We rent small filming drones to crews who fly close to actors and furniture indoors. Units come back knocked about, so we want a guarded quadcopter flown by live video that our own workshop can keep running.

1. Volume is 2,000 a year. Unit cost should be at most 180 euros, without battery and action camera.
2. It carries our stripped action camera (61 × 39.4 × 12 mm, 35 g), changed without tools and held through a 30 g forward stop.
3. It flies on our four-cell 14.8 V packs: 650 to 850 mAh, up to 75 × 35 × 30 mm and 95 g, XT30 plug (30 A peak), 15 mm strap.
4. Full-throttle rating is about 430 W at 14.8 V. A flight lasts 0.07 h, about 4 minutes, on 650 mAh.
5. Full thrust is at least 2.5 times the take-off weight.
6. It uses our stock 2.5-inch propellers: 63 mm across, 1.5 mm bore, two M2 holes 5 mm apart.
7. Mass is at most 150 g without battery and action camera.
8. With everything fitted it goes into a case pocket 175 mm wide, 200 mm long and 95 mm high.
9. It bumps walls at walking pace (1 m/s) several times a session. That must not mark the wall or end the flight. Falls on one corner will happen.
10. The pilot's view comes from our stock 14 × 14 mm camera, which has an M2 thread in each side. Its angle is set by hand from level to at least 25° up and must stay put.
11. Video is 5.8 GHz analogue, to suit our goggles. Control is by 2.4 GHz radio; losing the link must stop the motors.
12. Our spare flight controllers have 3 mm holes, for M2 screws in grommets, on a 20 × 20 mm square and must fit.
13. Guards, propellers, motors and boards must be replaceable one at a time.
14. Coloured lights must let crews tell aircraft apart.
15. Use is dry, at 0 to 35 °C, from smooth floors.

**Design reasoning**

Axes: x to the aircraft's left, y to the tail, z up from the floor, origin midway between the rotors.

**What the brief turns into**

- Take-off mass: I expect 128 g, but adding the pieces one by one could reach 143 g. With camera and pack that is up to 143 + 35 + 95 = 273 g, or 2.7 N.
- Forward stop: 0.035 kg × 30 × 9.81 = 10 N on the camera holder.
- Fall on one corner: I take 40 g, so 0.273 × 40 × 9.81 ≈ 107 N at one motor.
- Wall bump at 1 m/s, stopped in 5 mm: 100 m/s² × 0.273 kg = 27 N on average, or 14 N on each of two guards.

**Decisions**

1. **Rotors under the plate, so that the pack has somewhere to lie.** With the rotors above the plate, the guard rings would stand at pack level. A pack 75 mm long and 35 mm wide would cut into them, as only 5.4 mm separates the front and rear rings. With the motors hung underneath, the plate's top is free. The price is low ground clearance: the propeller screws end 2.1 mm above the floor, which suits smooth floors only. The pack's ends also overhang the rotor inlets, so thrust must be measured with a pack on.

2. **Width.** Two 69.6 mm rings, 5.4 mm between them and 7.2 mm of foam a side make 159 mm. The pocket would allow 15 mm of foam a side.

3. **Action camera at the nose, not on the pack.** On the pack it would reach 26.5 + 30 + 39.4 = 95.9 mm before any holder, over the 95 mm limit. Upright at the nose, holder and strap end at about 85 mm, and the foam on the holder at 89 mm.

4. **One flat plate of 2.5 mm 7075-T6.** Carbon 3 mm thick would weigh about a third less, but the mass limit has room for aluminium, and the cost aim favours it. The front arms are 8.6 mm wide. At 107 N, 28 mm from the motor, the stress is 107 × 28 / (8.6 × 2.5² / 6) ≈ 330 MPa, against a yield of about 500. A 2 mm plate would reach about 520.

5. **Four separate guards, not one moulded frame.** A broken corner then costs one small part. All four are the same PC moulding, so one mould makes 8,000 a year. The ring wall is 2 mm, as a bump could press a 1.2 mm one onto the blades. The gap to the blade tips is about 1.2 mm. Die-cut foam, 11 mm high like the rings, wraps the two guards of each side.

6. **Bought motors, direct drive.** A 1404 motor of 3,750 rpm/V gives 2.55 mN·m per ampere.
   - I estimate 5.6 A a motor at 14.8 V and 7.2 A on a full pack: 14 and 18 mN·m, against 20 rated and 30 peak.
   - The drive bridges are rated 20 A in bursts.
   - Thrust, up to 2.5 N, presses the motor against guard and plate. In steady flight the four M2 screws mainly resist torque: 18 / (4 × 4.5) = 1 N each.
   - Two rotors turn each way, and speed differences steer.

7. **Two boards in the middle, two in the tail.** The controller hangs under the plate with the drive board 4 mm below it, on M2 screws and silicone grommets. The capacitor under them ends about 4 mm above the floor, which leaves no room for a third board. The transmitter therefore goes to the tail, on top of the light board and under an opening in the plate that leaves it within reach.

8. **A nose in three printed pieces.** A mount on the plate holds a cradle. The cradle carries the action camera above and the pilot's camera below.
   - All are sintered PA12. At 2,000 a year, the cradle's undercuts would need a mould with slides, which the cost aim doesn't favour.
   - The cradle's front wall is 14.2 × 2 mm. Its foot flares to 19.4 mm, of which the strap's slot parts 5.6 mm from the floor behind it. With 10 N acting 22 mm higher, the rest sees 220 / 9.2 = 24 MPa, against about 45.
   - PA12 passes on more vibration than a rubbery plastic would. A 0.5 mm rubber lining on the front wall is the main cushion, so footage must be checked.
   - Beyond about 22° nose-down, the top of the cradle would meet a wall before the side foam does. Two foam strips, 4 mm wide and 5 mm thick, cover its front edge. They lie one each side of the strap, which stays free to open.

9. **Camera tilt by hand.** The cradle's 19.4 mm bay leaves 2.7 mm beside the 14 mm camera for an adapter and for end stops. Two M2 screws are the pivot, and tightening them squeezes the adapter's pads. The stops stand at 0° and 30°.

10. **Aerial at the tail, rising 51°.** Its printed socket is clamped under the plate, and the stem pushes in. The head reaches about 23 mm behind the side foam, so backing into a wall would hit it first. A foam ring round it, 5 mm thick and 4 mm proud of its top, puts 7 mm of foam between head and wall. The aerial pulls out for replacement.

**Wiring**

- Two 18 AWG leads run from the XT30 plug to the drive board. A 470 µF, 25 V capacitor sits across the supply.
- Each motor has three 24 AWG leads along its arm, soldered to the drive board.
- An eight-way harness joins the two centre boards. Camera, receiver and the pair of tail boards each plug into the controller with 28 AWG leads.
- A thin coax joins transmitter and aerial.
- The controller reads the drive board's shunt and holds the current to the plug's 30 A.

**How each piece is made**

- Main plate: routed in one set-up, tumbled, anodised black. Inside corners are at least 1.2 mm in radius, for a small cutter.
- Guard: moulded and pulled along the rotor axis, so ring and spokes have draft.
- Bumpers, battery pad, cradle lining: die-cut from sheet. The 2 mm pad lifts the pack clear of the 1.1 mm screw heads.
- Nose mount, cradle, adapter, aerial socket: sintered PA12. The socket's gripping band is reamed.
- Posts: turned from 6061-T6 bar.
- Boards: FR4, etched and reflowed.
- Bought: motors, propellers, camera, receiver, aerial, strap, capacitor, foam tape, heat-shrink tube, plugs, sockets, grommets, spacers, fasteners. Motor, propeller and pivot screws have a nylon patch, because liquid thread lock can crack PC and ABS.

**Order of assembly**

1. On the bench, join transmitter and light board, and put the pilot's camera, adapter, cradle and mount together.
2. Put the stack screws through the plate, fit their upper nuts and hang the controller.
3. Fit posts, aerial socket and tail boards; push in the aerial.
4. Screw on the nose; plug in its leads and those of the tail; tape on the receiver.
5. Hang the drive board and plug in its harness.
6. Put a guard and a motor under each arm, with four M2 × 8 screws from above. Solder the leads, then fit the capacitor, which covers two of their pads.
7. Test the failsafe with the motors still bare. Then fit propellers, bumpers and battery pad.

**Check against the brief**

1. Cost: not costed; parts and labour have to be priced at 2,000 a year against the 180 euros before release. Served by one guard mould, printed nose parts without tooling, an aluminium plate and stock motors.
2. Action camera: strap and sprung roof need no tools, met. Forward stop met by calculation, 24 MPa. Sideways hold: missed. Only grip holds the camera that way, and it could drop on an actor, so the cradle needs a hand-opened catch at the camera's ends. These lie 19 mm beyond the cradle's sides; how a catch reaches them clear of the lens, and opens for the camera to slide in, has to be worked out.
3. Pack and plug: met. A 35 mm wide pack centred on its pad clears the nose mount by 6.5 mm, and the controller keeps the XT30 to its 30 A. Strap: the 16 × 4.4 mm slots take it, but it passes between plate and controller, 3.7 mm apart, so its room above the controller's parts is to be tested. The battery leads come up under the right end of a 75 mm pack and have to be led round it, clear of the rotors. A lead drawn into a rotor could short the pack, so a clip on the plate must hold them. That is missed: its place has to be found with such a pack on.
4. Power: missed by estimate; to be tested. At 14.8 V, 4 × 5.6 A and the electronics make at most 342 W; would the buyer accept that if the measured thrust suffices? On a full pack 4 × 7.2 A is 28.8 A, and the electronics add up to 0.7 A; at 16.8 V, that is 484 to 496 W. Flight time: to be tested; 0.07 h allows 0.65 × 0.8 / 0.07 = 7.4 A on average.
5. Thrust: to be tested. An estimated 4 × 1.8 = 7.2 N is 2.6 times 2.75 N, the weight if clip, catch and the changes under 9 bring the aircraft to its 150 g limit.
6. Propellers: met, with 63 mm blades in a 65.5 mm ring, a 1.5 mm stub and two M2 threads 5 mm apart.
7. Mass: 128 g expected, 143 g at most, which leaves 7 g for clip, catch and the changes under 9; to be weighed.
8. Pocket: met, at 159 × 189 × 89 mm with the aerial and all foam, against 175 × 200 × 95 mm.
9. Bumps: missed by estimate on one corner; to be tested, and the weakest point. I estimate that 7 to 14 N would bring a ring with a 1.2 mm wall to the blades, and the bump gives 14 N, or 0.28 kg × 100 m/s² = 28 N if one corner meets the wall alone. The 2 mm wall costs 9 g more: (2 / 1.2)³ = 4.6 times as stiff, it takes 32 to 65 N. But foam that stiffens evenly peaks at twice the average, 56 N on one corner, so by the low estimate that bump is missed. Thicker side foam or a stiffer ring has to be worked out, and a corner bumped too. The cradle's foam strips are narrow. Whether they keep the cradle and its strap from marking a wall, and stay out of the action camera's picture, is to be tested. The aerial's head leads when backing, so its foam ring must be bumped as well. In a fall the plate holds by calculation if the 107 N acts at the motor. On the ring's outer edge the lever is 63 mm and the stress about 750 MPa, so an arm would bend unless the guard broke first. That stays open: the arms need wider roots, or the guard spokes that give way before them.
10. Tilt: met, 0 to 30°. Holding by friction is to be tested.
11. Video, radio and failsafe: provided; to be tested.
12. 20 × 20 mm pattern: met. Whether a spare's sockets take these harnesses is to be checked.
13. Repair: met, with work. A motor means three solder joints. So does a guard, as the motor's leads cross its spokes, and its bumper must be reglued. The drive board has 14 soldered leads, and it must come down before the controller can. For the two left corners, the capacitor comes off first.
14. Lights: provided for by the light board, whose lamps are not drawn; to be tested.
15. Heat: to be tested. The drive board has no heat sink and relies on the rotors' air, so full throttle is for bursts in flight. Boards and motors are open, for dry use only.

**Next**

The model below has neither the clip for the battery leads nor the action camera's catch, nor the changes under 9. All four points hold up its release.

1. Bump the guards with the blades turning, flat and corner first, then the cradle's top and the aerial's head.
2. Work out clip, catch, and the changes to foam or ring and to arms or spokes, and add them.
3. Measure the thrust, then get the buyer's answer on power.
4. Price parts and labour.

design.py (build123d, millimetres) builds the pieces and their assembly, and ends with product, the parts list, where each made piece names the folder of its shop programs. Its other words: bodies: what moves as one, the first standing still; joins: how the copies of a body hold; joints: a tree, each at 0 in the pose drawn; holds_by: the pair that keeps a setting, or hand, or load; stops: copies that meet at the end of a range; cables: drawn only; order: each copy with the way it comes from, and how far; show: about six seconds of the product at work; in_place: wound, tied or threaded where it sits; carries: the load of its use; yearly: how many are made in a year; spec: the ratings, loads, sizes and flows of such a product; drives: what moves each axis; tools: tool points with their payload; balances: it walks, flies, swims or balances. Part 1 of 2:

FILE: design.py
"""The nose points to -y, the aircraft's left is +x."""
import functools
import math

from build123d import *


# Layout
ARM = 37.5                      # motor axes from the middle, both ways
PLATE_TOP, PLATE_T = 24.5, 2.5
PLATE_UNDER = PLATE_TOP - PLATE_T
M2, M2_PITCH, M2_CLEAR, M2_PILOT = 2, 0.4, 2.2, 1.6
NUT_FLATS, NUT_HEX, NUT_H = 4, 1.6, 2.2            # ISO 10511 M2
HEAD_D, HEAD_H, HEAD_KEY = 3.5, 1.1, 1.3
SCREWS = {"Motor": 8, "Propeller": 5, "Stack": 18, "Deck": 12, "Transmitter": 8, "Nose": 12, "Pivot": 10, "Cradle": 7}

# Main plate: corners are (x, y, radius) of the left half
MOTOR_PCD, PAD_TURN, PAD_HOLE = 9, 13, 4.6          # 4 x M2 on a 9 mm circle
PAD_CORNER, PAD_SIDE, PAD_LOBE, PAD_BLEND = 8.7, 5.4, 2.6, 3
STACK = 20                                          # 20 x 20 M2 board pattern
NOSE_SCREW, DECK_SCREW, TAIL_Y = (12.5, -28.7), (14.5, 21), 60
SLOT_L, SLOT_W, SLOT_Y = 16, 4.4, (-11, 16.5)
PLATE_EDGE = [(10, -30.5, 2), (11.5, -36, 1.2), (14.8, -36, 1.2), (16.6, -24.1, 3.4), (33.7, -41.2, 0), (39.8, -35.1, 0), (5, -0.3, 20),
              (40.1, 34.8, 0), (36, 42.4, 0), (28.5, 40.2, 14), (18, 44.2, 4), (18, 59, 2.5), (3.6, 59, 3), (0, 64, 2.6)]
TAIL_WINDOW, TAIL_WINDOW_Y, WINDOW_R = (32, 33), 40.5, 1.2
SIDE_WINDOW = [(18, 24.6, 2), (27.6, 34.2, 4), (24.6, 39.6, 5), (18, 42.4, 1.4)]
NOSE_WINDOW = [(0, -17.2, 26), (14.2, -21.6, 1.7), (14.2, -25, 1.2)]

# Guard and bumper
RING_R, RING_WALL, RING_H, RING_DRAFT, SPOKE_DRAFT = 34.8, 2, 11, 0.6, 0.8
HUB_T, HUB_HOLE, HUB_TURN = 3, 5, 15
MOTOR_FACE = PLATE_UNDER - HUB_T
RING_LEAN = RING_H * math.tan(math.radians(RING_DRAFT))
CROWN_R, KNEE, KNEE_INSET = 11, (25, 20.2), 0.8                      # the top of the spokes' arch: flat, then a knee that lands so far inside the ring's edge
SOFFIT_R, SOFFIT_KNEE, SOFFIT_FOOT = 7, (24, 16), 10     # its underside, deep at the knee
TINE_OUT = [(3.5, 6, 0), (8.6, 3.5, 6), (23, 7.5, 30), (30.7, 9.1, 3), (32.6, 13, 0), (36, 13, 0)]
TINE_IN = [(36, 4.2, 0), (34.6, 4.2, 0), (31.2, 7.4, 2.5), (22.5, 5.2, 30), (10, 0, 0.5)]
FOAM_W, FOAM_END, FOAM_TONGUE, FOAM_WAIST, FOAM_TIP = 7.2, 37, 44.5, 7, 5.5

# Motor, a bought 1404 outrunner, balanced by its maker
BASE_D, BASE_T, SCALLOP_R, SCALLOP_AT = 13, 2.5, 3, 7.6
STEP_D, TUBE_D, TUBE_TOP, TUBE_BORE, BEARING_PRESS = 6.8, 6.2, 10, 4.2, 0.01
BEARING_D, BEARING_W, RACE_IN, RACE_OUT = 5, 2.5, 3, 4.1     # MR52ZZ, 2 x 5 x 2.5
BALLS, BALL_D, BALL_PCD = 7, 0.8, 3.6
STATOR_D, STATOR_H, STATOR_AT, TEETH, TOOTH_W, SHOE_R, SHOE_SPAN, CORE_R = 14, 4, 5.8, 9, 1.5, 6.3, 30, 3.9
COIL_R, COIL_W, COIL_OVER = (4.15, 6.1), (2.8, 3.8), (0.8, 1.1)
BELL_D, YOKE_BORE, AIR_GAP, POLES, MAGNET_SPAN, BOND = 18, 16.6, 0.2, 12, 24, 0.04
RIM_BORE, RIM_T, RIM_SPIGOT, CAP_SPIGOT, COMB_H, COMB_SPAN = 15, 0.6, 0.6, 0.8, 1, 5.6
YOKE_FROM, YOKE_TO = STATOR_AT - RIM_SPIGOT, STATOR_AT + STATOR_H + CAP_SPIGOT
CAP_TOP, CAP_FLOOR, CAP_EDGE, CAP_FLAT_D, CAP_BORE = 12.8, 11.3, 11.1, 13.6, 14.4
BOSS_D, BOSS_UNDER, VENTS, VENT_D, VENT_PCD = 7.6, 10.4, 6, 2.5, 11
SHAFT_D, SHAFT_PRESS, SHAFT_PLAY, SHAFT_TAIL, STUB_D, STUB_L, LEAD_IN = 2, 0.008, 0.004, 1.7, 1.5, 3, 0.2
SHIM_T, CLIP_T, CLIP_D, GROOVE_D, GROOVE_W = 0.3, 0.4, 4, 1.5, 0.45   # DIN 6799 1.5
END_PLAY = 0.15
CLIP_AT = -SHIM_T - END_PLAY - CLIP_T

# Propeller, a stock one: T-mount, a 1.5 bore pushed on the stub and two M2 holes 5 apart. Stations are (radius, chord in plan, sweep, blade angle, thickness)
PROP_R, BLADES, PROP_HUB_D, PROP_HUB_H, PROP_SCREWS, PROP_GRIP = 31.5, 5, 9.6, 3, 5, 0.02
BLADE_Z, CAMBER, TRAILING_EDGE = 1.55, 0.04, 0.3
STATIONS = [(4, 4.8, 0, 14, 2.4), (8, 6.3, 0.2, 20, 1.5), (12, 8.8, 0.5, 17, 1.2), (16, 10.6, 0.8, 13.5, 1), (20, 11.6, 0.6, 11, 0.85),
            (24, 11.7, -0.3, 9.5, 0.7), (28, 10.8, -1.9, 8.5, 0.6), (32, 8.6, -4.2, 7.5, 0.5)]     # the root flares into the hub

# Nose: the cradle and the camera are drawn about the tilt axis
PIVOT_Y, PIVOT_Z, LEAN, TILT, TILT_MAX = -47.5, 29, 6, 15, 30
BAY, CHEEK_T, MOUNT_T, LOCK_DROP = 19.4, 2.1, 3, 6.5          # bay for 19 mm cameras
PLAY, ENTRY, CLAMP_PAD_D = 0.15, 0.5, 5                       # play a side, but for the ramped pads that the side screws squeeze
KEY_H, KEY_DRAFT = 0.8, 30                                    # the cradle's keys drop into grooves of the mount
CRADLE_X = BAY / 2 + CHEEK_T
MOUNT_X, MOUNT_TOP, MOUNT_BLEND = CRADLE_X + MOUNT_T, 31.3, 0.9
MOUNT_SIDE = [(-24, PLATE_TOP, 0), (-24, MOUNT_TOP, 1.2), (-32, MOUNT_TOP, 20), (-50, 33.6, 1.5), (-53.6, 19, 1.5), (-46, 18.2, 3), (-38, PLATE_TOP, 2)]
MOUNT_PLAN = [(15.8, -24, 4.5), (15.8, -31, 6), (MOUNT_X, -38, 6), (MOUNT_X, -55, 0), (CRADLE_X + PLAY, -55, 0), (CRADLE_X + PLAY, -31, 1.5)]
ACTION_T, ACTION_H, ACTION_PLAY, ROOF_PINCH = 12, 39.4, 0.3, 0.5     # body of a stripped GoPro or SMO 4K, 61 x 39.4 x 12
CRADLE_HALF, FLOOR_UNDER, FLOOR_TOP, ROOF_TOP = 6.5, 7.65, 11.2, 54.6
WALL_X, WALL_T, WALL_FLARE, ROOF_T, ROOF_END, LIP_L = 7.1, 2, 15.5, 1.7, 6, 3
LEDGE_W, LEDGE_H, SHOULDER = 8, 1.2, 8.6
STRAP_W, STRAP_T, STRAP_PLAY, STRAP_SLOT, STRAP_NOTCH = 5, 0.6, 0.6, 1.2, 1.5
LINING_W, LINING_L, LINING_T, LINING_AT, LINING_R = 12, 32, 0.5, 34, 1
CRADLE_FOAM_W, CRADLE_FOAM_T, CRADLE_FOAM_L = 4, 5, 9
ACTION_BACK = -CRADLE_HALF + WALL_T + LINING_T + ACTION_T + ACTION_PLAY
ACTION_FOOT = FLOOR_TOP + LEDGE_H + STRAP_T
BACK_X, BACK_T, BACK_TOP, BACK_CUT = 6, 1.6, 34.8, 3.6
BACK_Y = ACTION_BACK + STRAP_T
CHEEK_SIDE = [(-CRADLE_HALF, SHOULDER, 0), (-CRADLE_HALF, -11, 3), (2.5, -11, 3), (CRADLE_HALF, -1, 4), (CRADLE_HALF, SHOULDER, 0)]
LOCK_BOSS_D, LOCK_BOSS_X = 4.6, 7.3
STOP_AT, STOP_UNDER = 35, 1.5                                 # the face that stops the tilt upward leans so far aft
CAMERA_W, CAMERA_FRONT, CAMERA_BACK, CAMERA_THREAD = 14, 2, 5.5, 3
LENS_D, LENS_L, LENS_REACH, BARREL_D, LOCK_RING_D = 8.6, 3, 9.8, 7, 8.4
ADAPTER_HUB, ADAPTER_HORN, ADAPTER_FACE, ADAPTER_BROW, LUG_SPAN = 4, 7.2, 1.2, 5.8, 18

# Battery pad
SEAT_SIZE, SEAT_WINDOW, SEAT_T, SEAT_R = (22, 16.5), (9.5, 10), 2, 3

# Boards
STACK_T, STACK_HOLE, GROMMET_D, GROMMET_LIP, GROMMET_NECK = 1.6, 3, 4.2, 1.5, 2     # the grommets' long ends meet between the boards
FC_EDGE = [(8, -20, 1), (13, -12.5, 1), (13, 11.5, 1), (10.5, 14, 1)]
FC_Z = PLATE_UNDER - NUT_H - GROMMET_LIP - STACK_T
ESC_W, ESC_FRONT, ESC_REAR, GUARD_ROOM = 31, 22, 23.5, 0.8         # its corners are scalloped round the guards
ESC_Z = FC_Z - 2 * GROMMET_NECK - STACK_T
PHASE_X, PHASE_Y, PHASE_HOLE = 14, (1.5, 4.5, 7.5), 1.1            # motor pads along both side edges
BATTERY_PAD, LEAD_HOLE = (2.8, 21.1), 2
CAP_D, CAP_L, CAP_X, CAP_DROP, CAP_LEG, CAP_LEGS = 6.3, 15, 2.4, 4, 0.6, 2.5
CAP_TAPE, CAP_TAPE_X = (9, 3, 1.5), 7.8
CAP_FOOT, CAP_FOOT_AT = (3, 1.4, 0.5), (0.4, 1.4)
POST_D, POST_H = 4, 4
TAIL_POST_H = POST_H - 0.3                                         # short, so that the screw clamps the antenna socket round it
DECK_Y, DECK_T = TAIL_WINDOW_Y, 1.2
DECK_Z = PLATE_UNDER - POST_H - DECK_T
DECK_EDGE = [(10.5, -18.1, 2), (13.2, -22.2, 1.5), (17, -22.2, 2.2), (17, -17.6, 1.5), (14.6, -15, 2), (14.6, -12, 2), (16.7, -8.5, 2), (16.7, 17.2, 4.5), (4.4, 17.2, 2), (0, 24, 2.5)]
DECK_WINDOW = [(7.8, -14.2, 2), (7.8, -7.8, 2), (13, -7.8, 1.5), (13, 7.8, 1.5), (7.8, 7.8, 2), (7.8, 13.2, 1)]
SPACER_D, SPACER_H, VTX_T = 4, 3, 1
VTX_Z = DECK_Z + DECK_T + SPACER_H
VTX_EDGE = [(12.5, -13, 2), (12.5, -7.5, 1), (11.5, -6.5, 1), (11.5, 6.5, 1), (12.5, 7.5, 1), (12.5, 12.5, 2), (8.5, 12.5, 1), (6.8, 14.8, 1)]
RECEIVER_SIZE, RECEIVER_Y, TOWER = (11, 10, 3), -30.5, (3, 3, 3.5)     # its aerial is a ceramic tower
# Solder pads, first pad and step, in each board's own frame
VTX_PADS, DECK_PADS = ((-5.25, -11), (2.1, 0), 6), ((-2.5, -16.6), (2.5, 0), 3)
DECK_PAD_HOLE = 0.8
COAX_AT = (-3, 11)
# JST SH side-entry sockets, 1.0 pitch: ways, middle of the mouth, turn from facing the nose
SH_PITCH, SH_SIDES, SH_DEPTH, SH_H, SH_WALL, SH_POCKET, SH_GRIP, SH_KEY, SH_PINCH, SH_INSET = 1, 2, 4.25, 2.9, 0.5, 3, 2, 0.4, 0.02, 0.8
FC_SOCKETS = {"Drive": (8, (0, FC_EDGE[0][1] + SH_INSET), 0), "Camera": (3, (3.9, FC_EDGE[0][1] + SH_INSET), 0),
              "Radio": (4, (-3.5, FC_EDGE[0][1] + SH_INSET), 0), "Tail": (7, (SH_INSET - FC_EDGE[1][0], 0), -90)}
ESC_SOCKET = (8, (0, SH_INSET - ESC_FRONT), 0)

# Antenna, measured along its axis from the socket's mouth
MOUTH_Y, MOUTH_Z, ANTENNA_RISE = 74.8, 25.3, 51
SOCKET_D, SOCKET_L, SOCKET_SLIT, SOCKET_GRIP, STEM_D, STEM_L = 6, 9.5, 1.2, 0.1, 2.8, 20.5
SOCKET_BAND, SOCKET_RELIEF, SOCKET_GUIDE = 2.5, (3.8, 5), 3     # a short reamed band grips the stem, the wall behind it is thinned
SOCKET_PLAN = [(2.6, 56.6, 2.5), (5.4, 62.5, 3), (3, 67, 4), (3, 70, 0)]
NECK_D, NECK_L, DOME_D, DOME_L, DOME_WALL, DOME_R, DOME_SEAM, SEAM_W = 5.6, 4, 16, 11, 0.8, 1.4, 3, 0.3
ANTENNA_FOAM_T, ANTENNA_FOAM_PROUD = 5, 4

# Battery plug, XT30
PLUG_AT, PLUG_AXIS, PLUG_ACROSS = (-35.3, 3, 46), (-0.39, -0.15, 0.91), (0.32, 0.9, 0.29)
PLUG_W, PLUG_T, PLUG_L, PLUG_WALL, PLUG_MOUTH, PIN_GAP, PIN_D, CUP_D, CUP_L = 10.4, 5.2, 10.5, 0.8, 6, 5, 2, 2.6, 2.5
PLUG_BLEND, SLEEVE_L, SLEEVE_T = 0.3, 8, 0.35
LEAD_D, PHASE_D, SIGNAL_D, COAX_D = 2.3, 1.2, 0.7, 1.1            # 18, 24 and 28 AWG silicone wire

ON_FLOOR = (Align.CENTER, Align.CENTER, Align.MIN)
HANGING = (Align.CENTER, Align.CENTER, Align.MAX)


def polar(r, angle):
    return r * math.cos(math.radians(angle)), r * math.sin(math.radians(angle))


def outline(corners):
    """A face from corners (x, y) or (x, y, radius)."""
    points, runs = [Vector(c[0], c[1]) for c in corners], []
    for k, corner in enumerate(corners):
        p, radius = points[k], corner[2] if len(corner) > 2 else 0
        a, b = (points[k - 1] - p).normalized(), (points[(k + 1) % len(points)] - p).normalized()
        half = math.radians(a.get_angle(b)) / 2
        reach = radius / math.tan(half)
        runs.append([p + a * reach, p + (a + b).normalized() * (radius / math.sin(half) - radius), p + b * reach] if radius else [p])
    edges = []
    for run, following in zip(runs, runs[1:] + runs[:1]):
        edges += [Edge.make_three_point_arc(*run)] if len(run) > 1 else []
        edges += [Edge.make_line(run[-1], following[0])] if (run[-1] - following[0]).length > 1e-6 else []
    face = Face(Wire(edges))
    return face if face.normal_at().Z > 0 else -face


def both_sides(half):
    """The corners of a half, and those of its mirror image."""
    return [*half, *((-x, *rest) for x, *rest in reversed(half) if x)]


def sharp_corners(face):
    """The vertices at which a face's rim kinks."""
    def way(edge, vertex):
        return edge.tangent_at(0 if (edge.position_at(0) - Vector(vertex)).length < 1e-4 else 1)
    rim = face.outer_wire()
    meeting = [(v, [e for e in rim.edges() if any((Vector(v) - Vector(w)).length < 1e-4 for w in e.vertices())]) for v in rim.vertices()]
    return [v for v, (a, b) in meeting if way(a, v).cross(way(b, v)).length > 0.02]


def turned(profile):
    """A round solid about z from corners (radius, height)."""
    with BuildPart() as part:
        with BuildSketch(Plane.XZ):
            add(outline(profile))
        revolve(axis=Axis.Z)
    return part.part


def sleeve(outer, bore, low, high):
    return turned([(bore / 2, low), (outer / 2, low), (outer / 2, high), (bore / 2, high)])


def sector(inner, outer, span):
    """Part of a ring, about +x."""
    with BuildSketch() as sketch:
        with BuildLine():
            a = CenterArc((0, 0), outer, -span / 2, span)
            b = CenterArc((0, 0), inner, -span / 2, span)
            Line(a @ 0, b @ 0)
            Line(a @ 1, b @ 1)
        make_face()
    return sketch.sketch


def pad_row(first, step, count):
    return [(first[0] + k * step[0], first[1] + k * step[1]) for k in range(count)]


# Rotors: side, end, hand (1 turns anticlockwise from above), where the guard's first fork and the first blade point
ROTORS = {"front left": (1, -1, 1, PAD_TURN - HUB_TURN, 36), "front right": (-1, -1, -1, 60 + HUB_TURN - PAD_TURN, 26),
          "rear right": (-1, 1, 1, 180 + PAD_TURN - HUB_TURN, 28), "rear left": (1, 1, -1, 240 + HUB_TURN - PAD_TURN, 2)}
MOTOR_AT = [(side * ARM, end * ARM) for side, end, *_ in ROTORS.values()]
MOTOR_HOLES = [(side * ARM + x, end * ARM + y) for side, end, hand, *_ in ROTORS.values() for x, y in (polar(MOTOR_PCD / 2, hand * PAD_TURN + 90 * k) for k in range(4))]
STACK_HOLES = [(side * STACK / 2, end * STACK / 2) for side, end, *_ in ROTORS.values()]
NOSE_HOLES = both_sides([NOSE_SCREW])
DECK_HOLES = both_sides([DECK_SCREW, (0, TAIL_Y)])


# ---- Airframe

def make_main_plate():
    motor_pad = outline([(*polar(*((PAD_SIDE, 45 * k) if k % 2 else (PAD_CORNER, 45 * k))), 6 if k % 2 else PAD_LOBE) for k in range(8)])
    with BuildPart() as plate:
        with BuildSketch() as plan:
            add(outline(both_sides(PLATE_EDGE)))
            for side, end, hand, *_ in ROTORS.values():
                with Locations((side * ARM, end * ARM)):
                    add(motor_pad, rotation=hand * PAD_TURN)
            fillet(sharp_corners(plan.face()), PAD_BLEND)
            with Locations((0, TAIL_WINDOW_Y)):
                RectangleRounded(*TAIL_WINDOW, WINDOW_R, mode=Mode.SUBTRACT)
            for side in (1, -1):
                add(outline([(side * x, y, r) for x, y, r in SIDE_WINDOW]), mode=Mode.SUBTRACT)
            add(outline(both_sides(NOSE_WINDOW)), mode=Mode.SUBTRACT)
            with Locations(*((0, y) for y in SLOT_Y)):
                SlotOverall(SLOT_L, SLOT_W, mode=Mode.SUBTRACT)
        extrude(amount=-PLATE_T)
        with Locations(*MOTOR_AT):
            Hole(PAD_HOLE / 2)
        with Locations(*MOTOR_HOLES, *STACK_HOLES, *NOSE_HOLES, *DECK_HOLES):
            Hole(M2_CLEAR / 2)
    return plate.part


def guard_room():
    """What lies under the spokes and inside the ring."""
    inner = RING_R - RING_WALL
    with BuildPart() as room:
        with BuildSketch(Plane.XZ):
            with BuildLine():
                flat = Line((0, MOTOR_FACE), (SOFFIT_R, MOTOR_FACE))
                soffit = TangentArc(flat @ 1, SOFFIT_KNEE, tangent=(1, 0))
                haunch = TangentArc(SOFFIT_KNEE, (inner - RING_LEAN, SOFFIT_FOOT), tangent=soffit % 1)
                Polyline(haunch @ 1, (inner, 0), (0, 0), flat @ 0)
            make_face()
        revolve(axis=Axis.Z)
    return room.part


def guard_skin():
    """The guard's outside: an arched, three-forked spider on a drafted drum."""
    fork = [*TINE_OUT, *TINE_IN]
    fork = [*((x, -y, r) for x, y, r in fork), *reversed(fork[1:-1])]
    spider = [(*tuple(Vector(x, y).rotate(Axis.Z, 120 * k))[:2], r) for k in range(3) for x, y, r in fork]
    with BuildPart() as skin:
        with BuildSketch(Plane.XZ):
            with BuildLine():
                flat = Line((0, PLATE_UNDER), (CROWN_R, PLATE_UNDER))
                crown = TangentArc(flat @ 1, KNEE, tangent=(1, 0))
                knee = TangentArc(KNEE, (RING_R - RING_LEAN - KNEE_INSET, RING_H), tangent=crown % 1)
                Polyline(knee @ 1, (0, RING_H), flat @ 0)
            make_face()
        revolve(axis=Axis.Z)
        extrude(Pos(0, 0, RING_H - 1) * outline(spider), amount=PLATE_TOP - RING_H, taper=SPOKE_DRAFT, mode=Mode.INTERSECT)
        Cone(RING_R, RING_R - RING_LEAN, RING_H, align=ON_FLOOR)
    return skin.part


def guard_holes():
    with BuildPart() as pins:
        with BuildSketch(Plane.XY.offset(MOTOR_FACE)):
            Circle(HUB_HOLE / 2)
            with PolarLocations(MOTOR_PCD / 2, 4, HUB_TURN):
                Circle(M2_CLEAR / 2)
        extrude(amount=HUB_T)
    return pins.part


def make_guard():
    with BuildPart() as guard:
        add(guard_skin())
        add(guard_room(), mode=Mode.SUBTRACT)
        add(guard_holes(), mode=Mode.SUBTRACT)
    return guard.part


def make_bumper():
    """EVA foam, a figure 3 round the two guards of one side."""
    outer, axis = RING_R + FOAM_W, Vector(ARM, ARM)
    tongue, waist = Vector(FOAM_TONGUE, 0), Vector(ARM + math.sqrt((outer + FOAM_WAIST) ** 2 - ARM ** 2), 0)
    tip = axis + Vector(polar(outer - FOAM_TIP, 180 - FOAM_END - math.degrees(math.asin(FOAM_TIP / (outer - FOAM_TIP)))))
    end = Vector(polar(1, 180 - FOAM_END))

    def on(radius, toward):
        return axis + (toward - axis).normalized() * radius
    with BuildPart() as bumper:
        with BuildSketch():
            with BuildLine():
                notch = TangentArc(waist - (FOAM_WAIST, 0), on(outer, waist), tangent=(0, 1))
                rim = TangentArc(notch @ 1, on(outer, tip), tangent=notch % 1)
                nose = TangentArc(rim @ 1, axis + end * end.dot(tip - axis), tangent=rim % 1)
                cut = Line(nose @ 1, axis + end * RING_R)
                seat = ThreePointArc(cut @ 1, axis + (RING_R, 0), on(RING_R, tongue))
                TangentArc(seat @ 1, tongue - ((tongue - axis).length - RING_R, 0), tangent=seat % 1)
                mirror(about=Plane.XZ)
            make_face()
        extrude(amount=RING_H, dir=(0, 0, 1))
    return bumper.part


def make_battery_pad():
    with BuildPart() as pad:
        with BuildSketch():
            RectangleRounded(*SEAT_SIZE, SEAT_R)
            RectangleRounded(*SEAT_WINDOW, SEAT_R, mode=Mode.SUBTRACT)
        extrude(amount=SEAT_T)
    return pad.part


def make_deck_post():
    return sleeve(POST_D, M2_CLEAR, 0, POST_H)


def make_tail_post():
    return sleeve(POST_D, M2_CLEAR, 0, TAIL_POST_H)


# ---- Motor and propeller

def make_motor_base():
    seat, tube, bore = (BEARING_D - BEARING_PRESS) / 2, TUBE_D / 2, TUBE_BORE / 2
    with BuildPart() as base:
        add(turned([(seat + LEAD_IN, 0), (BASE_D / 2, 0), (BASE_D / 2, BASE_T), (STEP_D / 2, BASE_T), (STEP_D / 2, STATOR_AT), (tube, STATOR_AT),
                    (tube, TUBE_TOP - LEAD_IN), (tube - LEAD_IN, TUBE_TOP), (seat + LEAD_IN / 2, TUBE_TOP), (seat, TUBE_TOP - LEAD_IN / 2), (seat, TUBE_TOP - BEARING_W),
                    (bore, TUBE_TOP - BEARING_W), (bore, BEARING_W), (seat, BEARING_W), (seat, LEAD_IN)]))
        with BuildSketch():
            with PolarLocations(SCALLOP_AT, 4, 45):
                Circle(SCALLOP_R)
            with PolarLocations(MOTOR_PCD / 2, 4):
                Circle(M2 / 2)
        extrude(amount=BASE_T, mode=Mode.SUBTRACT)
    return base.part


def make_stator():
    with BuildPart() as stator:
        with BuildSketch():
            Circle(CORE_R)
            with PolarLocations(0, TEETH):
                Rectangle(SHOE_R + 0.1, TOOTH_W, align=(Align.MIN, Align.CENTER))
                add(sector(SHOE_R, STATOR_D / 2, SHOE_SPAN))
            Circle((TUBE_D + BOND) / 2, mode=Mode.SUBTRACT)
        extrude(amount=STATOR_H)
    return stator.part


def make_winding():
    """Nine coils and the crossovers that link them."""
    with BuildPart() as coil:
        for r, wide, over in zip(COIL_R, COIL_W, COIL_OVER):
            with BuildSketch(Plane.YZ.offset(r)):
                with Locations((0, STATOR_H / 2)):
                    RectangleRounded(wide, STATOR_H + 2 * over, 1.1)
        loft()
        Box(STATOR_D, TOOTH_W, STATOR_H, align=ON_FLOOR, mode=Mode.SUBTRACT)
    with BuildPart() as winding:
        with PolarLocations(0, TEETH):
            add(coil.part)
        add(sleeve(2 * COIL_R[0] + 0.8, 2 * COIL_R[0] - 0.6, -0.6, -0.1))
    return winding.part


def make_bearing_outer():
    """The ring with its two shields."""
    out, race, lip, track = BEARING_D / 2, RACE_OUT / 2, RACE_IN / 2 + 0.1, (BALL_PCD + BALL_D) / 2 + 0.02
    half = [(track, (BEARING_W - BALL_D) / 2), (race, 0.6), (race, 0.3), (lip, 0.3), (lip, 0.15), (race, 0.15), (race, 0), (out, 0)]
    return turned([*half, *((r, BEARING_W - h) for r, h in reversed(half))])


def make_bearing_inner():
    """The ring with its balls."""
    with BuildPart() as ring:
        add(sleeve(RACE_IN, SHAFT_D, 0, BEARING_W))
        with Locations((0, 0, BEARING_W / 2)), PolarLocations(BALL_PCD / 2, BALLS):
            Sphere(BALL_D / 2)
    return ring.part


def make_shaft():
    """The cap is pressed up to the collar, which bears on the bearing and so sets the end play."""
    r, fit, stub, tip = (SHAFT_D - SHAFT_PLAY) / 2, (SHAFT_D + SHAFT_PRESS) / 2, STUB_D / 2, CAP_TOP + STUB_L
    return turned([(0, -SHAFT_TAIL), (r - LEAD_IN, -SHAFT_TAIL), (r, LEAD_IN - SHAFT_TAIL), (r, CLIP_AT), (GROOVE_D / 2, CLIP_AT), (GROOVE_D / 2, CLIP_AT + GROOVE_W), (r, CLIP_AT + GROOVE_W),
                   (r, TUBE_TOP), (RACE_IN / 2, TUBE_TOP), (RACE_IN / 2, BOSS_UNDER), (fit, BOSS_UNDER), (fit, CAP_TOP - 2 * LEAD_IN), (stub, CAP_TOP),
                   (stub, tip - LEAD_IN), (stub - LEAD_IN, tip), (0, tip)])


def make_shim():
    return sleeve(RACE_IN + 0.4, SHAFT_D + 0.1, 0, SHIM_T)


def make_clip():
    with BuildPart() as clip:
        with BuildSketch():
            Circle(CLIP_D / 2)
            Circle(GROOVE_D / 2, mode=Mode.SUBTRACT)
            add(outline([(0, 0.64), (0.6, 0.64), (CLIP_D / 2, 1.1), (CLIP_D / 2, -1.1), (0.6, -0.64), (0, -0.64)]), mode=Mode.SUBTRACT)
        extrude(amount=CLIP_T)
    return clip.part


def make_bell_cap():
    spigot, under = (YOKE_BORE - BOND) / 2, YOKE_TO - CAP_SPIGOT
    with BuildPart() as cap:
        add(turned([(SHAFT_D / 2, BOSS_UNDER + LEAD_IN), (SHAFT_D / 2 + LEAD_IN, BOSS_UNDER), (BOSS_D / 2, BOSS_UNDER), (BOSS_D / 2, CAP_FLOOR), (CAP_BORE / 2, CAP_FLOOR),
                    (CAP_BORE / 2, under), (spigot - LEAD_IN, under), (spigot, under + LEAD_IN), (spigot, YOKE_TO), (BELL_D / 2, YOKE_TO), (BELL_D / 2, CAP_EDGE),
                    (CAP_FLAT_D / 2, CAP_TOP), (SHAFT_D / 2, CAP_TOP)]))
        with BuildSketch(Plane.XY.offset(CAP_TOP)):
            with PolarLocations(PROP_SCREWS / 2, 2):
                Circle(M2 / 2)
            with PolarLocations(VENT_PCD / 2, VENTS, 180 / VENTS):
                Circle(VENT_D / 2)
        extrude(amount=under - CAP_TOP, mode=Mode.SUBTRACT)
    return cap.part


def make_yoke():
    return sleeve(BELL_D, YOKE_BORE, YOKE_FROM, YOKE_TO)


def make_bell_rim():
    """A comb on its spigot spaces the magnets."""
    spigot, low = (YOKE_BORE - BOND) / 2, YOKE_FROM - RIM_T
    with BuildPart() as rim:
        add(turned([(RIM_BORE / 2, low), (BELL_D / 2, low), (BELL_D / 2, YOKE_FROM), (spigot, YOKE_FROM), (spigot, STATOR_AT), (RIM_BORE / 2, STATOR_AT)]))
        with BuildSketch(Plane.XY.offset(STATOR_AT)):
            with PolarLocations(0, POLES, 180 / POLES):
                add(sector(RIM_BORE / 2, spigot, COMB_SPAN))
        extrude(amount=COMB_H)
    return rim.part


def make_magnet():
    with BuildPart() as magnet:
        extrude(sector(STATOR_D / 2 + AIR_GAP, (YOKE_BORE - BOND) / 2, MAGNET_SPAN), amount=STATOR_H, dir=(0, 0, 1))
    return magnet.part


def on_blade(station, hand, along, rise=0):
    """The point of a section's camber line at a share of the chord from the nose, raised by rise. The hub's seat is z = 0 and faces the motor."""
    r, chord, sweep, angle, _ = station
    s = chord * (0.5 - along)
    return Vector(r, hand * (sweep + s), -BLADE_Z + s * math.tan(math.radians(angle)) + CAMBER * chord * (0.5 - (2 * s / chord) ** 2) + rise)


def aerofoil(station, hand):
    """A cambered section with a round nose and a thin trailing edge; toward the root it fills out to an oval."""
    oval, points = math.sqrt(max(0, 1 - station[0] / PROP_HUB_D)), []
    for step in range(-10, 11):
        root = step / 10     # of the share of the chord; negative on the underside
        shape = (1 - oval) * 2.6 * (1 - root ** 2) + oval * 1.5 * (1 - root ** 6)
        points.append(on_blade(station, hand, root ** 2, root * (shape * (station[-1] - TRAILING_EDGE / 2) + TRAILING_EDGE) / 2))
    return Wire([Edge.make_spline(points, parameters=list(range(len(points)))), Edge.make_line(points[-1], points[0])])


def blade(hand):
    with BuildPart() as part:
        add(Solid.make_loft([aerofoil(station, hand) for station in STATIONS]))
        Cylinder(PROP_R, 4 * PROP_HUB_H, rotation=(0, 0, 180), mode=Mode.INTERSECT)
    return part.part


def propeller(hand):
    with BuildPart() as prop:
        Cone(PROP_HUB_D / 2 - 0.05, PROP_HUB_D / 2, PROP_HUB_H, align=HANGING, rotation=(0, 0, 180 / BLADES))
        with PolarLocations(0, BLADES):
            add(blade(hand))
        CounterSinkHole((STUB_D - PROP_GRIP) / 2, STUB_D / 2 + LEAD_IN)
        with PolarLocations(PROP_SCREWS / 2, 2):
            Hole(M2_CLEAR / 2)
    return prop.part


def make_propeller_ccw():
    return propeller(1)


def make_propeller_cw():
    return propeller(-1)


# ---- Nose

LOCK_AT = (PIVOT_Y - LOCK_DROP * math.sin(math.radians(LEAN)), PIVOT_Z - LOCK_DROP * math.cos(math.radians(LEAN)))


def cradle_keys(play=0):
    """A drafted key along both screws of each cheek, or with play the groove that takes it, which runs out at the top."""
    length = LOCK_DROP + (MOUNT_TOP - PLATE_TOP if play else 0)
    with BuildPart() as keys:
        with BuildSketch(Plane.YZ.offset(CRADLE_X)):
            with Locations((0, length / 2 - LOCK_DROP)):
                SlotCenterToCenter(length, CLAMP_PAD_D + 2 * play, rotation=90)
        extrude(amount=KEY_H, taper=KEY_DRAFT)
        mirror(about=Plane.YZ)
    return keys.part


def make_nose_mount():
    with BuildPart() as mount:
        with BuildSketch(Plane.YZ):
            add(outline(MOUNT_SIDE))
        extrude(amount=2 * MOUNT_X, both=True)
        extrude(outline(both_sides(MOUNT_PLAN)), amount=2 * MOUNT_TOP, mode=Mode.INTERSECT)
        arm_edges = mount.edges().filter_by(lambda e: abs(abs(e.center().X) - MOUNT_X) < 1e-6 and e.center().Z > MOUNT_TOP)
        fillet(arm_edges, MOUNT_BLEND)
        add(CRADLE * cradle_keys(PLAY), mode=Mode.SUBTRACT)
        with BuildSketch(Plane.YZ):
            with Locations((PIVOT_Y, PIVOT_Z), LOCK_AT):
                Circle(M2_CLEAR / 2)
        extrude(amount=2 * MOUNT_X, both=True, mode=Mode.SUBTRACT)
        with Locations(*((x, y, MOUNT_TOP) for x, y in NOSE_HOLES)):
            Hole(M2_CLEAR / 2)
    return mount.part


def make_cradle():
    """The action camera slides in from the side, under the sprung roof, and the strap draws it onto the lining."""
    front, wall, roof_under, bead = -CRADLE_HALF, WALL_T - CRADLE_HALF, ROOF_TOP - ROOF_T, ACTION_FOOT + ACTION_H - ROOF_PINCH
    floor_x = BAY / 2
    with BuildPart() as cradle:
        with BuildSketch(Plane.YZ):
            add(outline(CHEEK_SIDE))
        extrude(amount=CRADLE_X, both=True)
        with BuildSketch(Plane.XY.offset(FLOOR_UNDER)):     # the bay, with a lead-in at its front
            add(outline(both_sides([(BAY / 2 + ENTRY, front), (BAY / 2, front + ENTRY), (BAY / 2, CRADLE_HALF)])))
        extrude(amount=-ROOF_TOP, mode=Mode.SUBTRACT)
        with BuildSketch(Plane.XZ):     # floor
            add(outline(both_sides([(CRADLE_X, SHOULDER), (floor_x, FLOOR_TOP)])))
        extrude(amount=CRADLE_HALF, both=True)
        with BuildSketch(Plane.XZ.offset(CRADLE_HALF)):     # front wall
            add(outline(both_sides([(floor_x, FLOOR_TOP), (WALL_X, WALL_FLARE, 3), (WALL_X, roof_under)])))
        extrude(amount=-WALL_T)
        with BuildSketch(Plane.YZ):     # roof and its bead
            add(outline([(front, roof_under), (front, ROOF_TOP, 0.8), (ROOF_END, ROOF_TOP, 0.8), (ROOF_END, bead, 0.8), (ROOF_END - LIP_L, bead, 1), (ROOF_END - 2 * LIP_L, roof_under)]))
        extrude(amount=WALL_X, both=True)
        with BuildSketch(Plane.XZ):     # ramps at both ends of the bead
            for side in (1, -1):
                add(outline([(side * WALL_X, roof_under), (side * WALL_X, bead), (side * (WALL_X - LIP_L), bead)]))
        extrude(amount=-ROOF_END, mode=Mode.SUBTRACT)
        with BuildSketch(Plane.XY.offset(FLOOR_TOP)):     # back plate, bevelled toward the camera
            add(outline(both_sides([(BACK_X - 2 * ENTRY, BACK_Y), (BACK_X, BACK_Y + ENTRY), (BACK_X, BACK_Y + BACK_T)])))
        extrude(amount=BACK_TOP - FLOOR_TOP)
        with BuildSketch(Plane.XZ.offset(-BACK_Y)):
            for side in (1, -1):
                add(outline([(side * BACK_X, BACK_TOP - BACK_CUT), (side * BACK_X, BACK_TOP), (side * (BACK_X - BACK_CUT), BACK_TOP)]))
        extrude(amount=-BACK_T, mode=Mode.SUBTRACT)
        with BuildSketch(Plane.YZ):     # its heel
            add(outline([(CRADLE_HALF, FLOOR_UNDER), (BACK_Y + BACK_T, SHOULDER, 1), (BACK_Y + BACK_T, FLOOR_TOP), (CRADLE_HALF, FLOOR_TOP)]))
        extrude(amount=BACK_X, both=True)
        with BuildSketch(Plane.XZ.offset(-wall)):     # ledge
            add(outline(both_sides([(LEDGE_W / 2 + LEDGE_H, FLOOR_TOP), (LEDGE_W / 2, FLOOR_TOP + LEDGE_H)])))
        extrude(amount=wall - BACK_Y)
        for side in (1, -1):     # lock boss and stop block: the adapter's hub seats between them
            with BuildSketch(Plane.YZ.offset(side * LOCK_BOSS_X)):
                add(outline([(0, 0), (FLOOR_UNDER * math.tan(math.radians(STOP_AT)), FLOOR_UNDER), (CRADLE_HALF, FLOOR_UNDER), (CRADLE_HALF, STOP_UNDER), (ADAPTER_HUB / 2, STOP_UNDER)]))
                Circle(ADAPTER_HUB + PLAY, mode=Mode.SUBTRACT)
                with Locations((0, -LOCK_DROP)):
                    Circle(LOCK_BOSS_D / 2)
            extrude(amount=side * (BAY / 2 - LOCK_BOSS_X))
        add(cradle_keys())
        with BuildSketch(Plane.YZ):
            Circle(M2_CLEAR / 2)
            with Locations((0, -LOCK_DROP)):
                Circle(M2_PILOT / 2)
        extrude(amount=MOUNT_X, both=True, mode=Mode.SUBTRACT)
        with BuildSketch(Plane.YZ):     # the strap's way down through the floor and forward under the wall
            notch = FLOOR_UNDER + STRAP_NOTCH
            add(outline([(front, FLOOR_UNDER), (wall + STRAP_SLOT, FLOOR_UNDER), (wall + STRAP_SLOT, WALL_FLARE), (wall, WALL_FLARE), (wall, notch), (front, notch)]))
        extrude(amount=(STRAP_W + STRAP_PLAY) / 2, both=True, mode=Mode.SUBTRACT)
    return cradle.part


def make_cradle_lining():
    with BuildPart() as lining:
        with BuildSketch():
            RectangleRounded(LINING_W, LINING_L, LINING_R)
        extrude(amount=LINING_T)
    return lining.part


def make_cradle_bumper():
    """A foam angle over the front edge of the roof, one each side of the strap."""
    front, t, leg = -CRADLE_HALF, CRADLE_FOAM_T, CRADLE_FOAM_L
    with BuildPart() as bumper:
        with BuildSketch(Plane.YZ):
            add(outline([(front, ROOF_TOP - leg), (front, ROOF_TOP, 0.8), (front + leg, ROOF_TOP), (front + leg, ROOF_TOP + t), (front - t, ROOF_TOP + t, 0.8 + t), (front - t, ROOF_TOP - leg)]))
        extrude(amount=CRADLE_FOAM_W / 2, both=True)
    return bumper.part


def make_strap():
    """Hook and loop, back to back, as it lies round the camera. Its tail comes up the back, is pulled tight, and laps itself over the roof and down the front."""
    def loop(t, lap=0):
        """The strap's face at t from its inner one."""
        front, top, slot, notch = -CRADLE_HALF - t - lap, ROOF_TOP + t + lap, -CRADLE_HALF + WALL_T + t, FLOOR_UNDER + STRAP_NOTCH - t
        return outline([(front, notch, t), (front, top, 0.8 + t + lap), (ROOF_END + t, top, 0.8 + t), (ACTION_BACK + t, ACTION_FOOT + ACTION_H + t / 2, 1 + t),
                        (ACTION_BACK + t, ACTION_FOOT - t, 0.4 + t), (slot, ACTION_FOOT - t), (slot, notch, t)])
    with BuildPart() as strap:
        with BuildSketch(Plane.YZ):
            add(loop(STRAP_T, STRAP_T))
            add(loop(0), mode=Mode.SUBTRACT)
        extrude(amount=STRAP_W / 2, both=True)
    return strap.part


def make_camera_adapter():
    """Widens the 14 mm camera to the bay. Its horns meet the cradle's stop blocks, and its lugs the lock bosses, face on."""
    horn = 90 - STOP_AT + TILT_MAX - LEAN
    lug = 270 - LEAN - math.degrees(math.asin(LOCK_BOSS_D / 2 / LOCK_DROP))
    inner, outer, face = CAMERA_W / 2 + PLAY, BAY / 2 - PLAY, -CAMERA_FRONT - ADAPTER_FACE
    with BuildPart() as adapter:
        with BuildSketch(Plane.YZ.offset(inner)):
            add(outline([(0, 0), polar(ADAPTER_HORN, horn), (face, ADAPTER_BROW), (-ADAPTER_HUB, 0), (*polar(ADAPTER_HORN, lug - LUG_SPAN), 0.5), polar(ADAPTER_HORN, lug)]))
            Circle(ADAPTER_HUB)
        extrude(amount=outer - inner)
        for x, outward in ((inner, -1), (outer, 1)):
            with BuildSketch(Plane.YZ.offset(x)):
                Circle(CLAMP_PAD_D / 2)
            extrude(amount=outward * PLAY, taper=2 * KEY_DRAFT)
        mirror(about=Plane.YZ)
        with BuildSketch(Plane.XZ.offset(CAMERA_FRONT)):
            add(outline(both_sides([(inner, -CAMERA_W / 2, 1), (inner, ADAPTER_BROW)])))
            Circle(LENS_D / 2 + 0.2, mode=Mode.SUBTRACT)
        extrude(amount=ADAPTER_FACE)
        with BuildSketch(Plane.YZ):
            Circle(M2_CLEAR / 2)
        extrude(amount=BAY, both=True, mode=Mode.SUBTRACT)
    return adapter.part


def make_camera():
    neck, lens = LENS_REACH - LENS_L, LENS_D / 2
    with BuildPart() as camera:
        with BuildSketch(Plane.XZ.offset(CAMERA_FRONT)):
            RectangleRounded(CAMERA_W, CAMERA_W, 1)
        extrude(amount=-CAMERA_FRONT - CAMERA_BACK)
        add(turned([(0, CAMERA_FRONT), (LOCK_RING_D / 2, CAMERA_FRONT), (LOCK_RING_D / 2, neck - 1.6), (BARREL_D / 2, neck - 1.6), (BARREL_D / 2, neck), (lens, neck), (lens, LENS_REACH, 0.4),
                    (lens - 0.9, LENS_REACH), (lens - 1.2, LENS_REACH - 0.5), (1.9, LENS_REACH - 0.5), (1.7, LENS_REACH - 0.8), (1, LENS_REACH - 0.4, 1), (0, LENS_REACH - 0.3)]), rotation=(90, 0, 0))
        for side in (1, -1):
            with BuildSketch(Plane.YZ.offset(side * CAMERA_W / 2)):
                Circle(M2 / 2)
            extrude(amount=-side * CAMERA_THREAD, mode=Mode.SUBTRACT)
    return camera.part


# ---- Boards

def board(corners, thickness, holes, hole_d, window=None):
    with BuildPart() as part:
        with BuildSketch():
            add(outline(both_sides(corners)))
            if window:
                add(outline(both_sides(window)), mode=Mode.SUBTRACT)
            with Locations(*holes):
                Circle(hole_d / 2, mode=Mode.SUBTRACT)
        extrude(amount=thickness)
    return part.part


def make_drive_board():
    with BuildPart() as drive:
        with BuildSketch() as plan:
            add(outline(both_sides([(ESC_W / 2, -ESC_FRONT), (ESC_W / 2, ESC_REAR)])))
            with Locations(*MOTOR_AT):
                Circle(RING_R + GUARD_ROOM, mode=Mode.SUBTRACT)
            fillet(plan.vertices(), 1)
            with Locations(*STACK_HOLES):
                Circle(STACK_HOLE / 2, mode=Mode.SUBTRACT)
            with Locations(*both_sides([BATTERY_PAD])):
                Circle(LEAD_HOLE / 2, mode=Mode.SUBTRACT)
            with Locations(*both_sides([(PHASE_X, end * y) for y in PHASE_Y for end in (1, -1)])):
                Circle(PHASE_HOLE / 2, mode=Mode.SUBTRACT)
        extrude(amount=STACK_T)
    return drive.part


def make_controller_board():
    return board(FC_EDGE, STACK_T, STACK_HOLES, STACK_HOLE)


def make_transmitter_board():
    return board(VTX_EDGE, VTX_T, STACK_HOLES, M2_CLEAR)


def make_light_board():
    with BuildPart() as lights:
        add(board(DECK_EDGE, DECK_T, [*STACK_HOLES, *((x, y - DECK_Y) for x, y in DECK_HOLES)], M2_CLEAR, DECK_WINDOW))
        with Locations(*pad_row(*DECK_PADS)):
            Hole(DECK_PAD_HOLE / 2)
    return lights.part


def make_grommet():
    lip, neck = GROMMET_D / 2, STACK_HOLE / 2
    return turned([(M2 / 2, -GROMMET_NECK), (lip, -GROMMET_NECK, 0.3), (lip, 0), (neck, 0), (neck, STACK_T), (lip, STACK_T), (lip, STACK_T + GROMMET_LIP, 0.3), (M2 / 2, STACK_T + GROMMET_LIP)])


def sh_tongue(ways, pinch=0):
    """The part of a plug that enters its socket; a rib on each side, off the middle, keys it. The mouth is y = 0, the board z = 0."""
    x, low, high = (ways * SH_PITCH + SH_SIDES) / 2 - SH_WALL + pinch, SH_WALL, SH_H - SH_WALL
    with BuildPart() as tongue:
        with BuildSketch(Plane.XZ):
            add(outline(both_sides([(x - SH_KEY, low), (x - SH_KEY, high - 2 * SH_KEY), (x, high - 2 * SH_KEY), (x, high)])))
        extrude(amount=-SH_POCKET)
    return tongue.part


def make_sh_socket(ways):
    with BuildPart() as socket:
        Box(ways * SH_PITCH + SH_SIDES, SH_DEPTH, SH_H, align=(Align.CENTER, Align.MIN, Align.MIN))
        add(sh_tongue(ways), mode=Mode.SUBTRACT)
    return socket.part


def make_sh_plug(ways):
    with BuildPart() as plug:
        with Locations((0, -SH_GRIP / 2, SH_H / 2)):
            Box(ways * SH_PITCH + SH_SIDES, SH_GRIP, SH_H - 0.2)
        add(sh_tongue(ways, SH_PINCH))
    return plug.part


def make_spacer():
    return sleeve(SPACER_D, M2_CLEAR, 0, SPACER_H)


def make_capacitor():
    """Its legs end in beads of solder at z = 0, on the drive board's underside."""
    with BuildPart() as capacitor:
        with Locations((CAP_X, 0, -CAP_DROP)):
            add(turned([(0, 0), (CAP_D / 2, 0, 0.6), (CAP_D / 2, 1.6), (CAP_D / 2 - 0.4, 2.2), (CAP_D / 2, 2.8), (CAP_D / 2, CAP_L, 0.6), (0, CAP_L)]), rotation=(0, 90, 0))
        for side in (1, -1):
            y = side * CAP_LEGS / 2
            with BuildLine() as leg:
                FilletPolyline((CAP_FOOT_AT[0], y, 0), (CAP_FOOT_AT[0], y, -CAP_DROP), (CAP_X + 0.5, y, -CAP_DROP), radius=1)
            with BuildSketch():
                with Locations((CAP_FOOT_AT[0], y)):
                    Circle(CAP_LEG / 2)
            sweep(path=leg.wire())
            with Locations((CAP_FOOT_AT[0], side * CAP_FOOT_AT[1])):
                Box(*CAP_FOOT, align=HANGING)
    return capacitor.part

def make_capacitor_tape():
    """Foam tape, as the can presses it in."""
    with BuildPart() as tape:
        with Locations((CAP_TAPE_X, 0, 0)):
            Box(*CAP_TAPE, align=HANGING)
        with Locations((CAP_TAPE_X, 0, -CAP_DROP)):
            Cylinder(CAP_D / 2, CAP_L, rotation=(0, 90, 0), mode=Mode.SUBTRACT)
    return tape.part


def make_receiver():
    with BuildPart() as receiver:
        Box(*RECEIVER_SIZE, align=HANGING)
        fillet(receiver.edges().filter_by(Axis.X), 1)
        with Locations((0, (TOWER[1] - RECEIVER_SIZE[1]) / 2 + 1.5, -RECEIVER_SIZE[2])):
            Box(*TOWER, align=HANGING)
    return receiver.part


# ---- Antenna and plug

ANTENNA = Plane((0, MOUTH_Y, MOUTH_Z), x_dir=(1, 0, 0), z_dir=(0, *polar(1, ANTENNA_RISE)))
PLUG = Plane(PLUG_AT, x_dir=Vector(PLUG_AXIS).cross(Vector(PLUG_ACROSS)).cross(Vector(PLUG_AXIS)), z_dir=PLUG_AXIS)


def make_antenna_socket():
    """Clamped between plate and light board, round the tail post."""
    with BuildPart() as socket:
        with BuildSketch(Plane.XY.offset(PLATE_UNDER)):
            add(outline(both_sides(SOCKET_PLAN)))
            with Locations((0, TAIL_Y)):
                Circle(POST_D / 2 + 0.15, mode=Mode.SUBTRACT)
        extrude(amount=-POST_H)
        with BuildSketch(ANTENNA):
            Circle(SOCKET_D / 2)
        extrude(amount=-SOCKET_L)
        band, relief, guide, deep = (STEM_D - SOCKET_GRIP) / 2, SOCKET_RELIEF[0] / 2, SOCKET_GUIDE / 2, -SOCKET_BAND - SOCKET_RELIEF[1]
        add(ANTENNA.location * turned([(0, 0), (band + ENTRY, 0), (band, -2 * ENTRY), (band, -SOCKET_BAND), (relief, -SOCKET_BAND - ENTRY), (relief, deep + ENTRY), (guide, deep),
                                       (guide, -2 * SOCKET_L), (0, -2 * SOCKET_L)]), mode=Mode.SUBTRACT)
        with BuildSketch(ANTENNA):
            Rectangle(SOCKET_SLIT, SOCKET_D, align=(Align.CENTER, Align.MIN))
        extrude(amount=-2 * SOCKET_L, mode=Mode.SUBTRACT)
    return socket.part


def make_antenna_stem():
    """Sleeved coax, and on it the two discs of the radiator."""
    r, disc, low = STEM_D / 2, DOME_D / 2 - DOME_WALL - 1, STEM_L + NECK_L + 3
    return turned([(0, -SOCKET_L), (r - LEAD_IN, -SOCKET_L), (r, ENTRY - SOCKET_L), (r, low), (disc, low), (disc, low + 0.6), (r, low + 0.6), (r, low + 4), (disc, low + 4), (disc, low + 4.6), (0, low + 4.6)])


def make_antenna_cap():
    r, low, high = DOME_D / 2, STEM_L + NECK_L, STEM_L + NECK_L + DOME_L
    seam = [(r, low + DOME_SEAM - SEAM_W / 2), (r - SEAM_W / 2, low + DOME_SEAM), (r, low + DOME_SEAM + SEAM_W / 2)]
    return turned([(STEM_D / 2, STEM_L), (NECK_D / 2, STEM_L, 0.4), (NECK_D / 2, low, 0.6), (r, low, DOME_R), *seam, (r, high, DOME_R), (0, high), (0, high - DOME_WALL),
                   (r - DOME_WALL, high - DOME_WALL, DOME_R - DOME_WALL), (r - DOME_WALL, low + DOME_WALL, DOME_R - DOME_WALL), (STEM_D / 2, low + DOME_WALL)])


def make_antenna_bumper():
    """A ring round the antenna's head, cut from the same sheet as the guards' foam."""
    top = STEM_L + NECK_L + DOME_L + ANTENNA_FOAM_PROUD
    return sleeve(DOME_D + 2 * ANTENNA_FOAM_T, DOME_D, top - RING_H, top)


def make_plug_housing():
    def section(inset):
        x, y = PLUG_W / 2 - inset, PLUG_T / 2 - inset
        return outline([(-x, -y, 0.5), (x, -y, 2.2 - inset), (x, y, 2.2 - inset), (-x, y, 0.5)])
    with BuildPart() as housing:
        extrude(section(0), amount=PLUG_L)
        fillet(housing.faces().filter_by(Axis.Z).edges(), PLUG_BLEND)
        with BuildSketch(Plane.XY.offset(PLUG_L)):
            add(section(PLUG_WALL))
        extrude(amount=-PLUG_MOUTH, mode=Mode.SUBTRACT)
        with GridLocations(PIN_GAP, 0, 2, 1):
            Hole(PIN_D / 2)
    return housing.part


def make_plug_pin():
    with BuildPart() as pin:
        add(turned([(0, -CUP_L), (CUP_D / 2, -CUP_L), (CUP_D / 2, 0), (PIN_D / 2, 0), (PIN_D / 2, PLUG_L - 0.8, 0.6), (0, PLUG_L - 0.8)]))
        with Locations((0, 0, PLUG_L)):
            Box(0.3, PIN_D, PLUG_MOUTH - 1, align=HANGING, mode=Mode.SUBTRACT)
    return pin.part


def make_plug_sleeve():
    """Heat-shrink tube over a pin's solder cup and its lead."""
    cup, lead = CUP_D / 2, LEAD_D / 2
    return turned([(cup, 0), (cup + SLEEVE_T, 0), (cup + SLEEVE_T, -CUP_L - 0.5), (lead + SLEEVE_T, -CUP_L - 1.5), (lead + SLEEVE_T, -SLEEVE_L), (lead, -SLEEVE_L), (lead, -CUP_L - 1), (cup, -CUP_L)])


# ---- Fasteners

@functools.cache
def make_screw(length):
    """M2 socket button head."""
    with BuildPart() as screw:
        with BuildSketch(Plane.XZ):
            with BuildLine():
                Polyline((HEAD_KEY * 0.7, HEAD_H), (0, HEAD_H), (0, -length), (M2 / 2 - LEAD_IN, -length), (M2 / 2, LEAD_IN - length), (M2 / 2, 0), (HEAD_D / 2, 0), (HEAD_D / 2, 0.25))
                RadiusArc((HEAD_D / 2, 0.25), (HEAD_KEY * 0.7, HEAD_H), -1.6)
            make_face()
        revolve(axis=Axis.Z)
        with BuildSketch(Plane.XY.offset(HEAD_H)):
            RegularPolygon(HEAD_KEY / 2, 6, major_radius=False)
        extrude(amount=-0.8, mode=Mode.SUBTRACT)
    return screw.part


def make_nut():
    """Nylon-insert nut, its bearing face on z = 0."""
    with BuildPart() as nut:
        with BuildSketch():
            RegularPolygon(NUT_FLATS / 2, 6, major_radius=False)
        extrude(amount=NUT_H)
        flat, corner = NUT_FLATS / 2, NUT_FLATS * 0.6
        add(turned([(M2 / 2, 0), (flat, 0), (corner, 0.3), (corner, NUT_HEX - 0.3), (flat - 0.1, NUT_HEX), (flat - 0.1, NUT_H - 0.3), (flat - 0.4, NUT_H), (M2 / 2, NUT_H)]), mode=Mode.INTERSECT)
    return nut.part


# ---- Places

GUARDS = [Pos(side * ARM, end * ARM) * Rot(0, 0, fork) for side, end, _, fork, _ in ROTORS.values()]
MOTORS = [Pos(side * ARM, end * ARM, MOTOR_FACE) * Rot(0, 0, hand * PAD_TURN) * Rot(180, 0, 0) for side, end, hand, *_ in ROTORS.values()]
BELLS = [Pos(side * ARM, end * ARM, MOTOR_FACE) * Rot(0, 0, phase) * Rot(180, 0, 0) for side, end, *_, phase in ROTORS.values()]
PROPS = [bell * Pos(0, 0, CAP_TOP) * Rot(180, 0, 0) for bell in BELLS]
BEARINGS = [motor * Pos(0, 0, h) for motor in MOTORS for h in (0, TUBE_TOP - BEARING_W)]
CRADLE = Pos(0, PIVOT_Y, PIVOT_Z) * Rot(-LEAN, 0, 0)
CAMERA = Pos(0, PIVOT_Y, PIVOT_Z) * Rot(-TILT, 0, 0)
FACE_UP = Rot(180, 0, 0)
LINING = CRADLE * Pos(0, WALL_T - CRADLE_HALF, LINING_AT) * Rot(-90, 0, 0)
DRIVE_SOCKETS = [Pos(*at, z) * Rot(0, 180, 0) for (_, at, _), z in ((FC_SOCKETS["Drive"], FC_Z), (ESC_SOCKET, ESC_Z))]     # under the boards
TOP_SOCKETS = {name: Pos(*at, FC_Z + STACK_T) * Rot(0, 0, turn) for name, (_, at, turn) in FC_SOCKETS.items() if name != "Drive"}
WAYS = {name: ways for name, (ways, *_) in FC_SOCKETS.items()}
VTX_HOLES = [(x, y + DECK_Y) for x, y in STACK_HOLES]

if __name__ == "__main__":
    guard, bumper, base, stator, winding = make_guard(), make_bumper(), make_motor_base(), make_stator(), make_winding()
    outer_ring, inner_ring, shaft, shim, clip = make_bearing_outer(), make_bearing_inner(), make_shaft(), make_shim(), make_clip()
    cap, yoke, rim, magnet, ccw, cw = make_bell_cap(), make_yoke(), make_bell_rim(), make_magnet(), make_propeller_ccw(), make_propeller_cw()
    grommet, post, spacer, nut, pin = make_grommet(), make_deck_post(), make_spacer(), make_nut(), make_plug_pin()
    drive_socket, drive_plug = make_sh_socket(WAYS["Drive"]), make_sh_plug(WAYS["Drive"])
    cradle_bumper = make_cradle_bumper()
    screw = {name: make_screw(length) for name, length in SCREWS.items()}
    assembly = Compound(children=[
        Pos(0, 0, PLATE_TOP) * make_main_plate(),  # Main plate-1
        *[place * guard for place in GUARDS],  # Guard
        *[Rot(0, 0, turn) * bumper for turn in (0, 180)],  # Bumper
        Pos(0, 0, PLATE_TOP) * make_battery_pad(),  # Battery pad-1
        *[place * base for place in MOTORS],  # Motor base
        *[place * Pos(0, 0, STATOR_AT) * stator for place in MOTORS],  # Stator
        *[place * Pos(0, 0, STATOR_AT) * winding for place in MOTORS],  # Winding
        *[place * outer_ring for place in BEARINGS],  # Bearing outer ring
        *[place * inner_ring for place in BEARINGS],  # Bearing inner ring
        *[place * shaft for place in BELLS],  # Motor shaft
        *[place * Pos(0, 0, -SHIM_T) * shim for place in BELLS],  # Shim washer
        *[place * Pos(0, 0, CLIP_AT) * clip for place in BELLS],  # E-clip
        *[place * cap for place in BELLS],  # Bell cap
        *[place * yoke for place in BELLS],  # Yoke
        *[place * rim for place in BELLS],  # Bell rim
        *[place * Rot(0, 0, 360 * k / POLES) * Pos(0, 0, STATOR_AT) * magnet for place in BELLS for k in range(POLES)],  # Magnet
        *[place * ccw for place in PROPS[0::2]],  # Propeller CCW
        *[place * cw for place in PROPS[1::2]],  # Propeller CW
        *[place * Pos(side * PROP_SCREWS / 2, 0, CAP_TOP + PROP_HUB_H) * screw["Propeller"] for place in BELLS for side in (1, -1)],  # Propeller screw
        *[Pos(x, y, PLATE_TOP) * screw["Motor"] for x, y in MOTOR_HOLES],  # Motor screw
        *[Pos(x, y, PLATE_TOP) * screw["Stack"] for x, y in STACK_HOLES],  # Stack screw
        *[Pos(x, y, z) * FACE_UP * nut for z in (PLATE_UNDER, ESC_Z - GROMMET_LIP) for x, y in STACK_HOLES],  # Stack nut
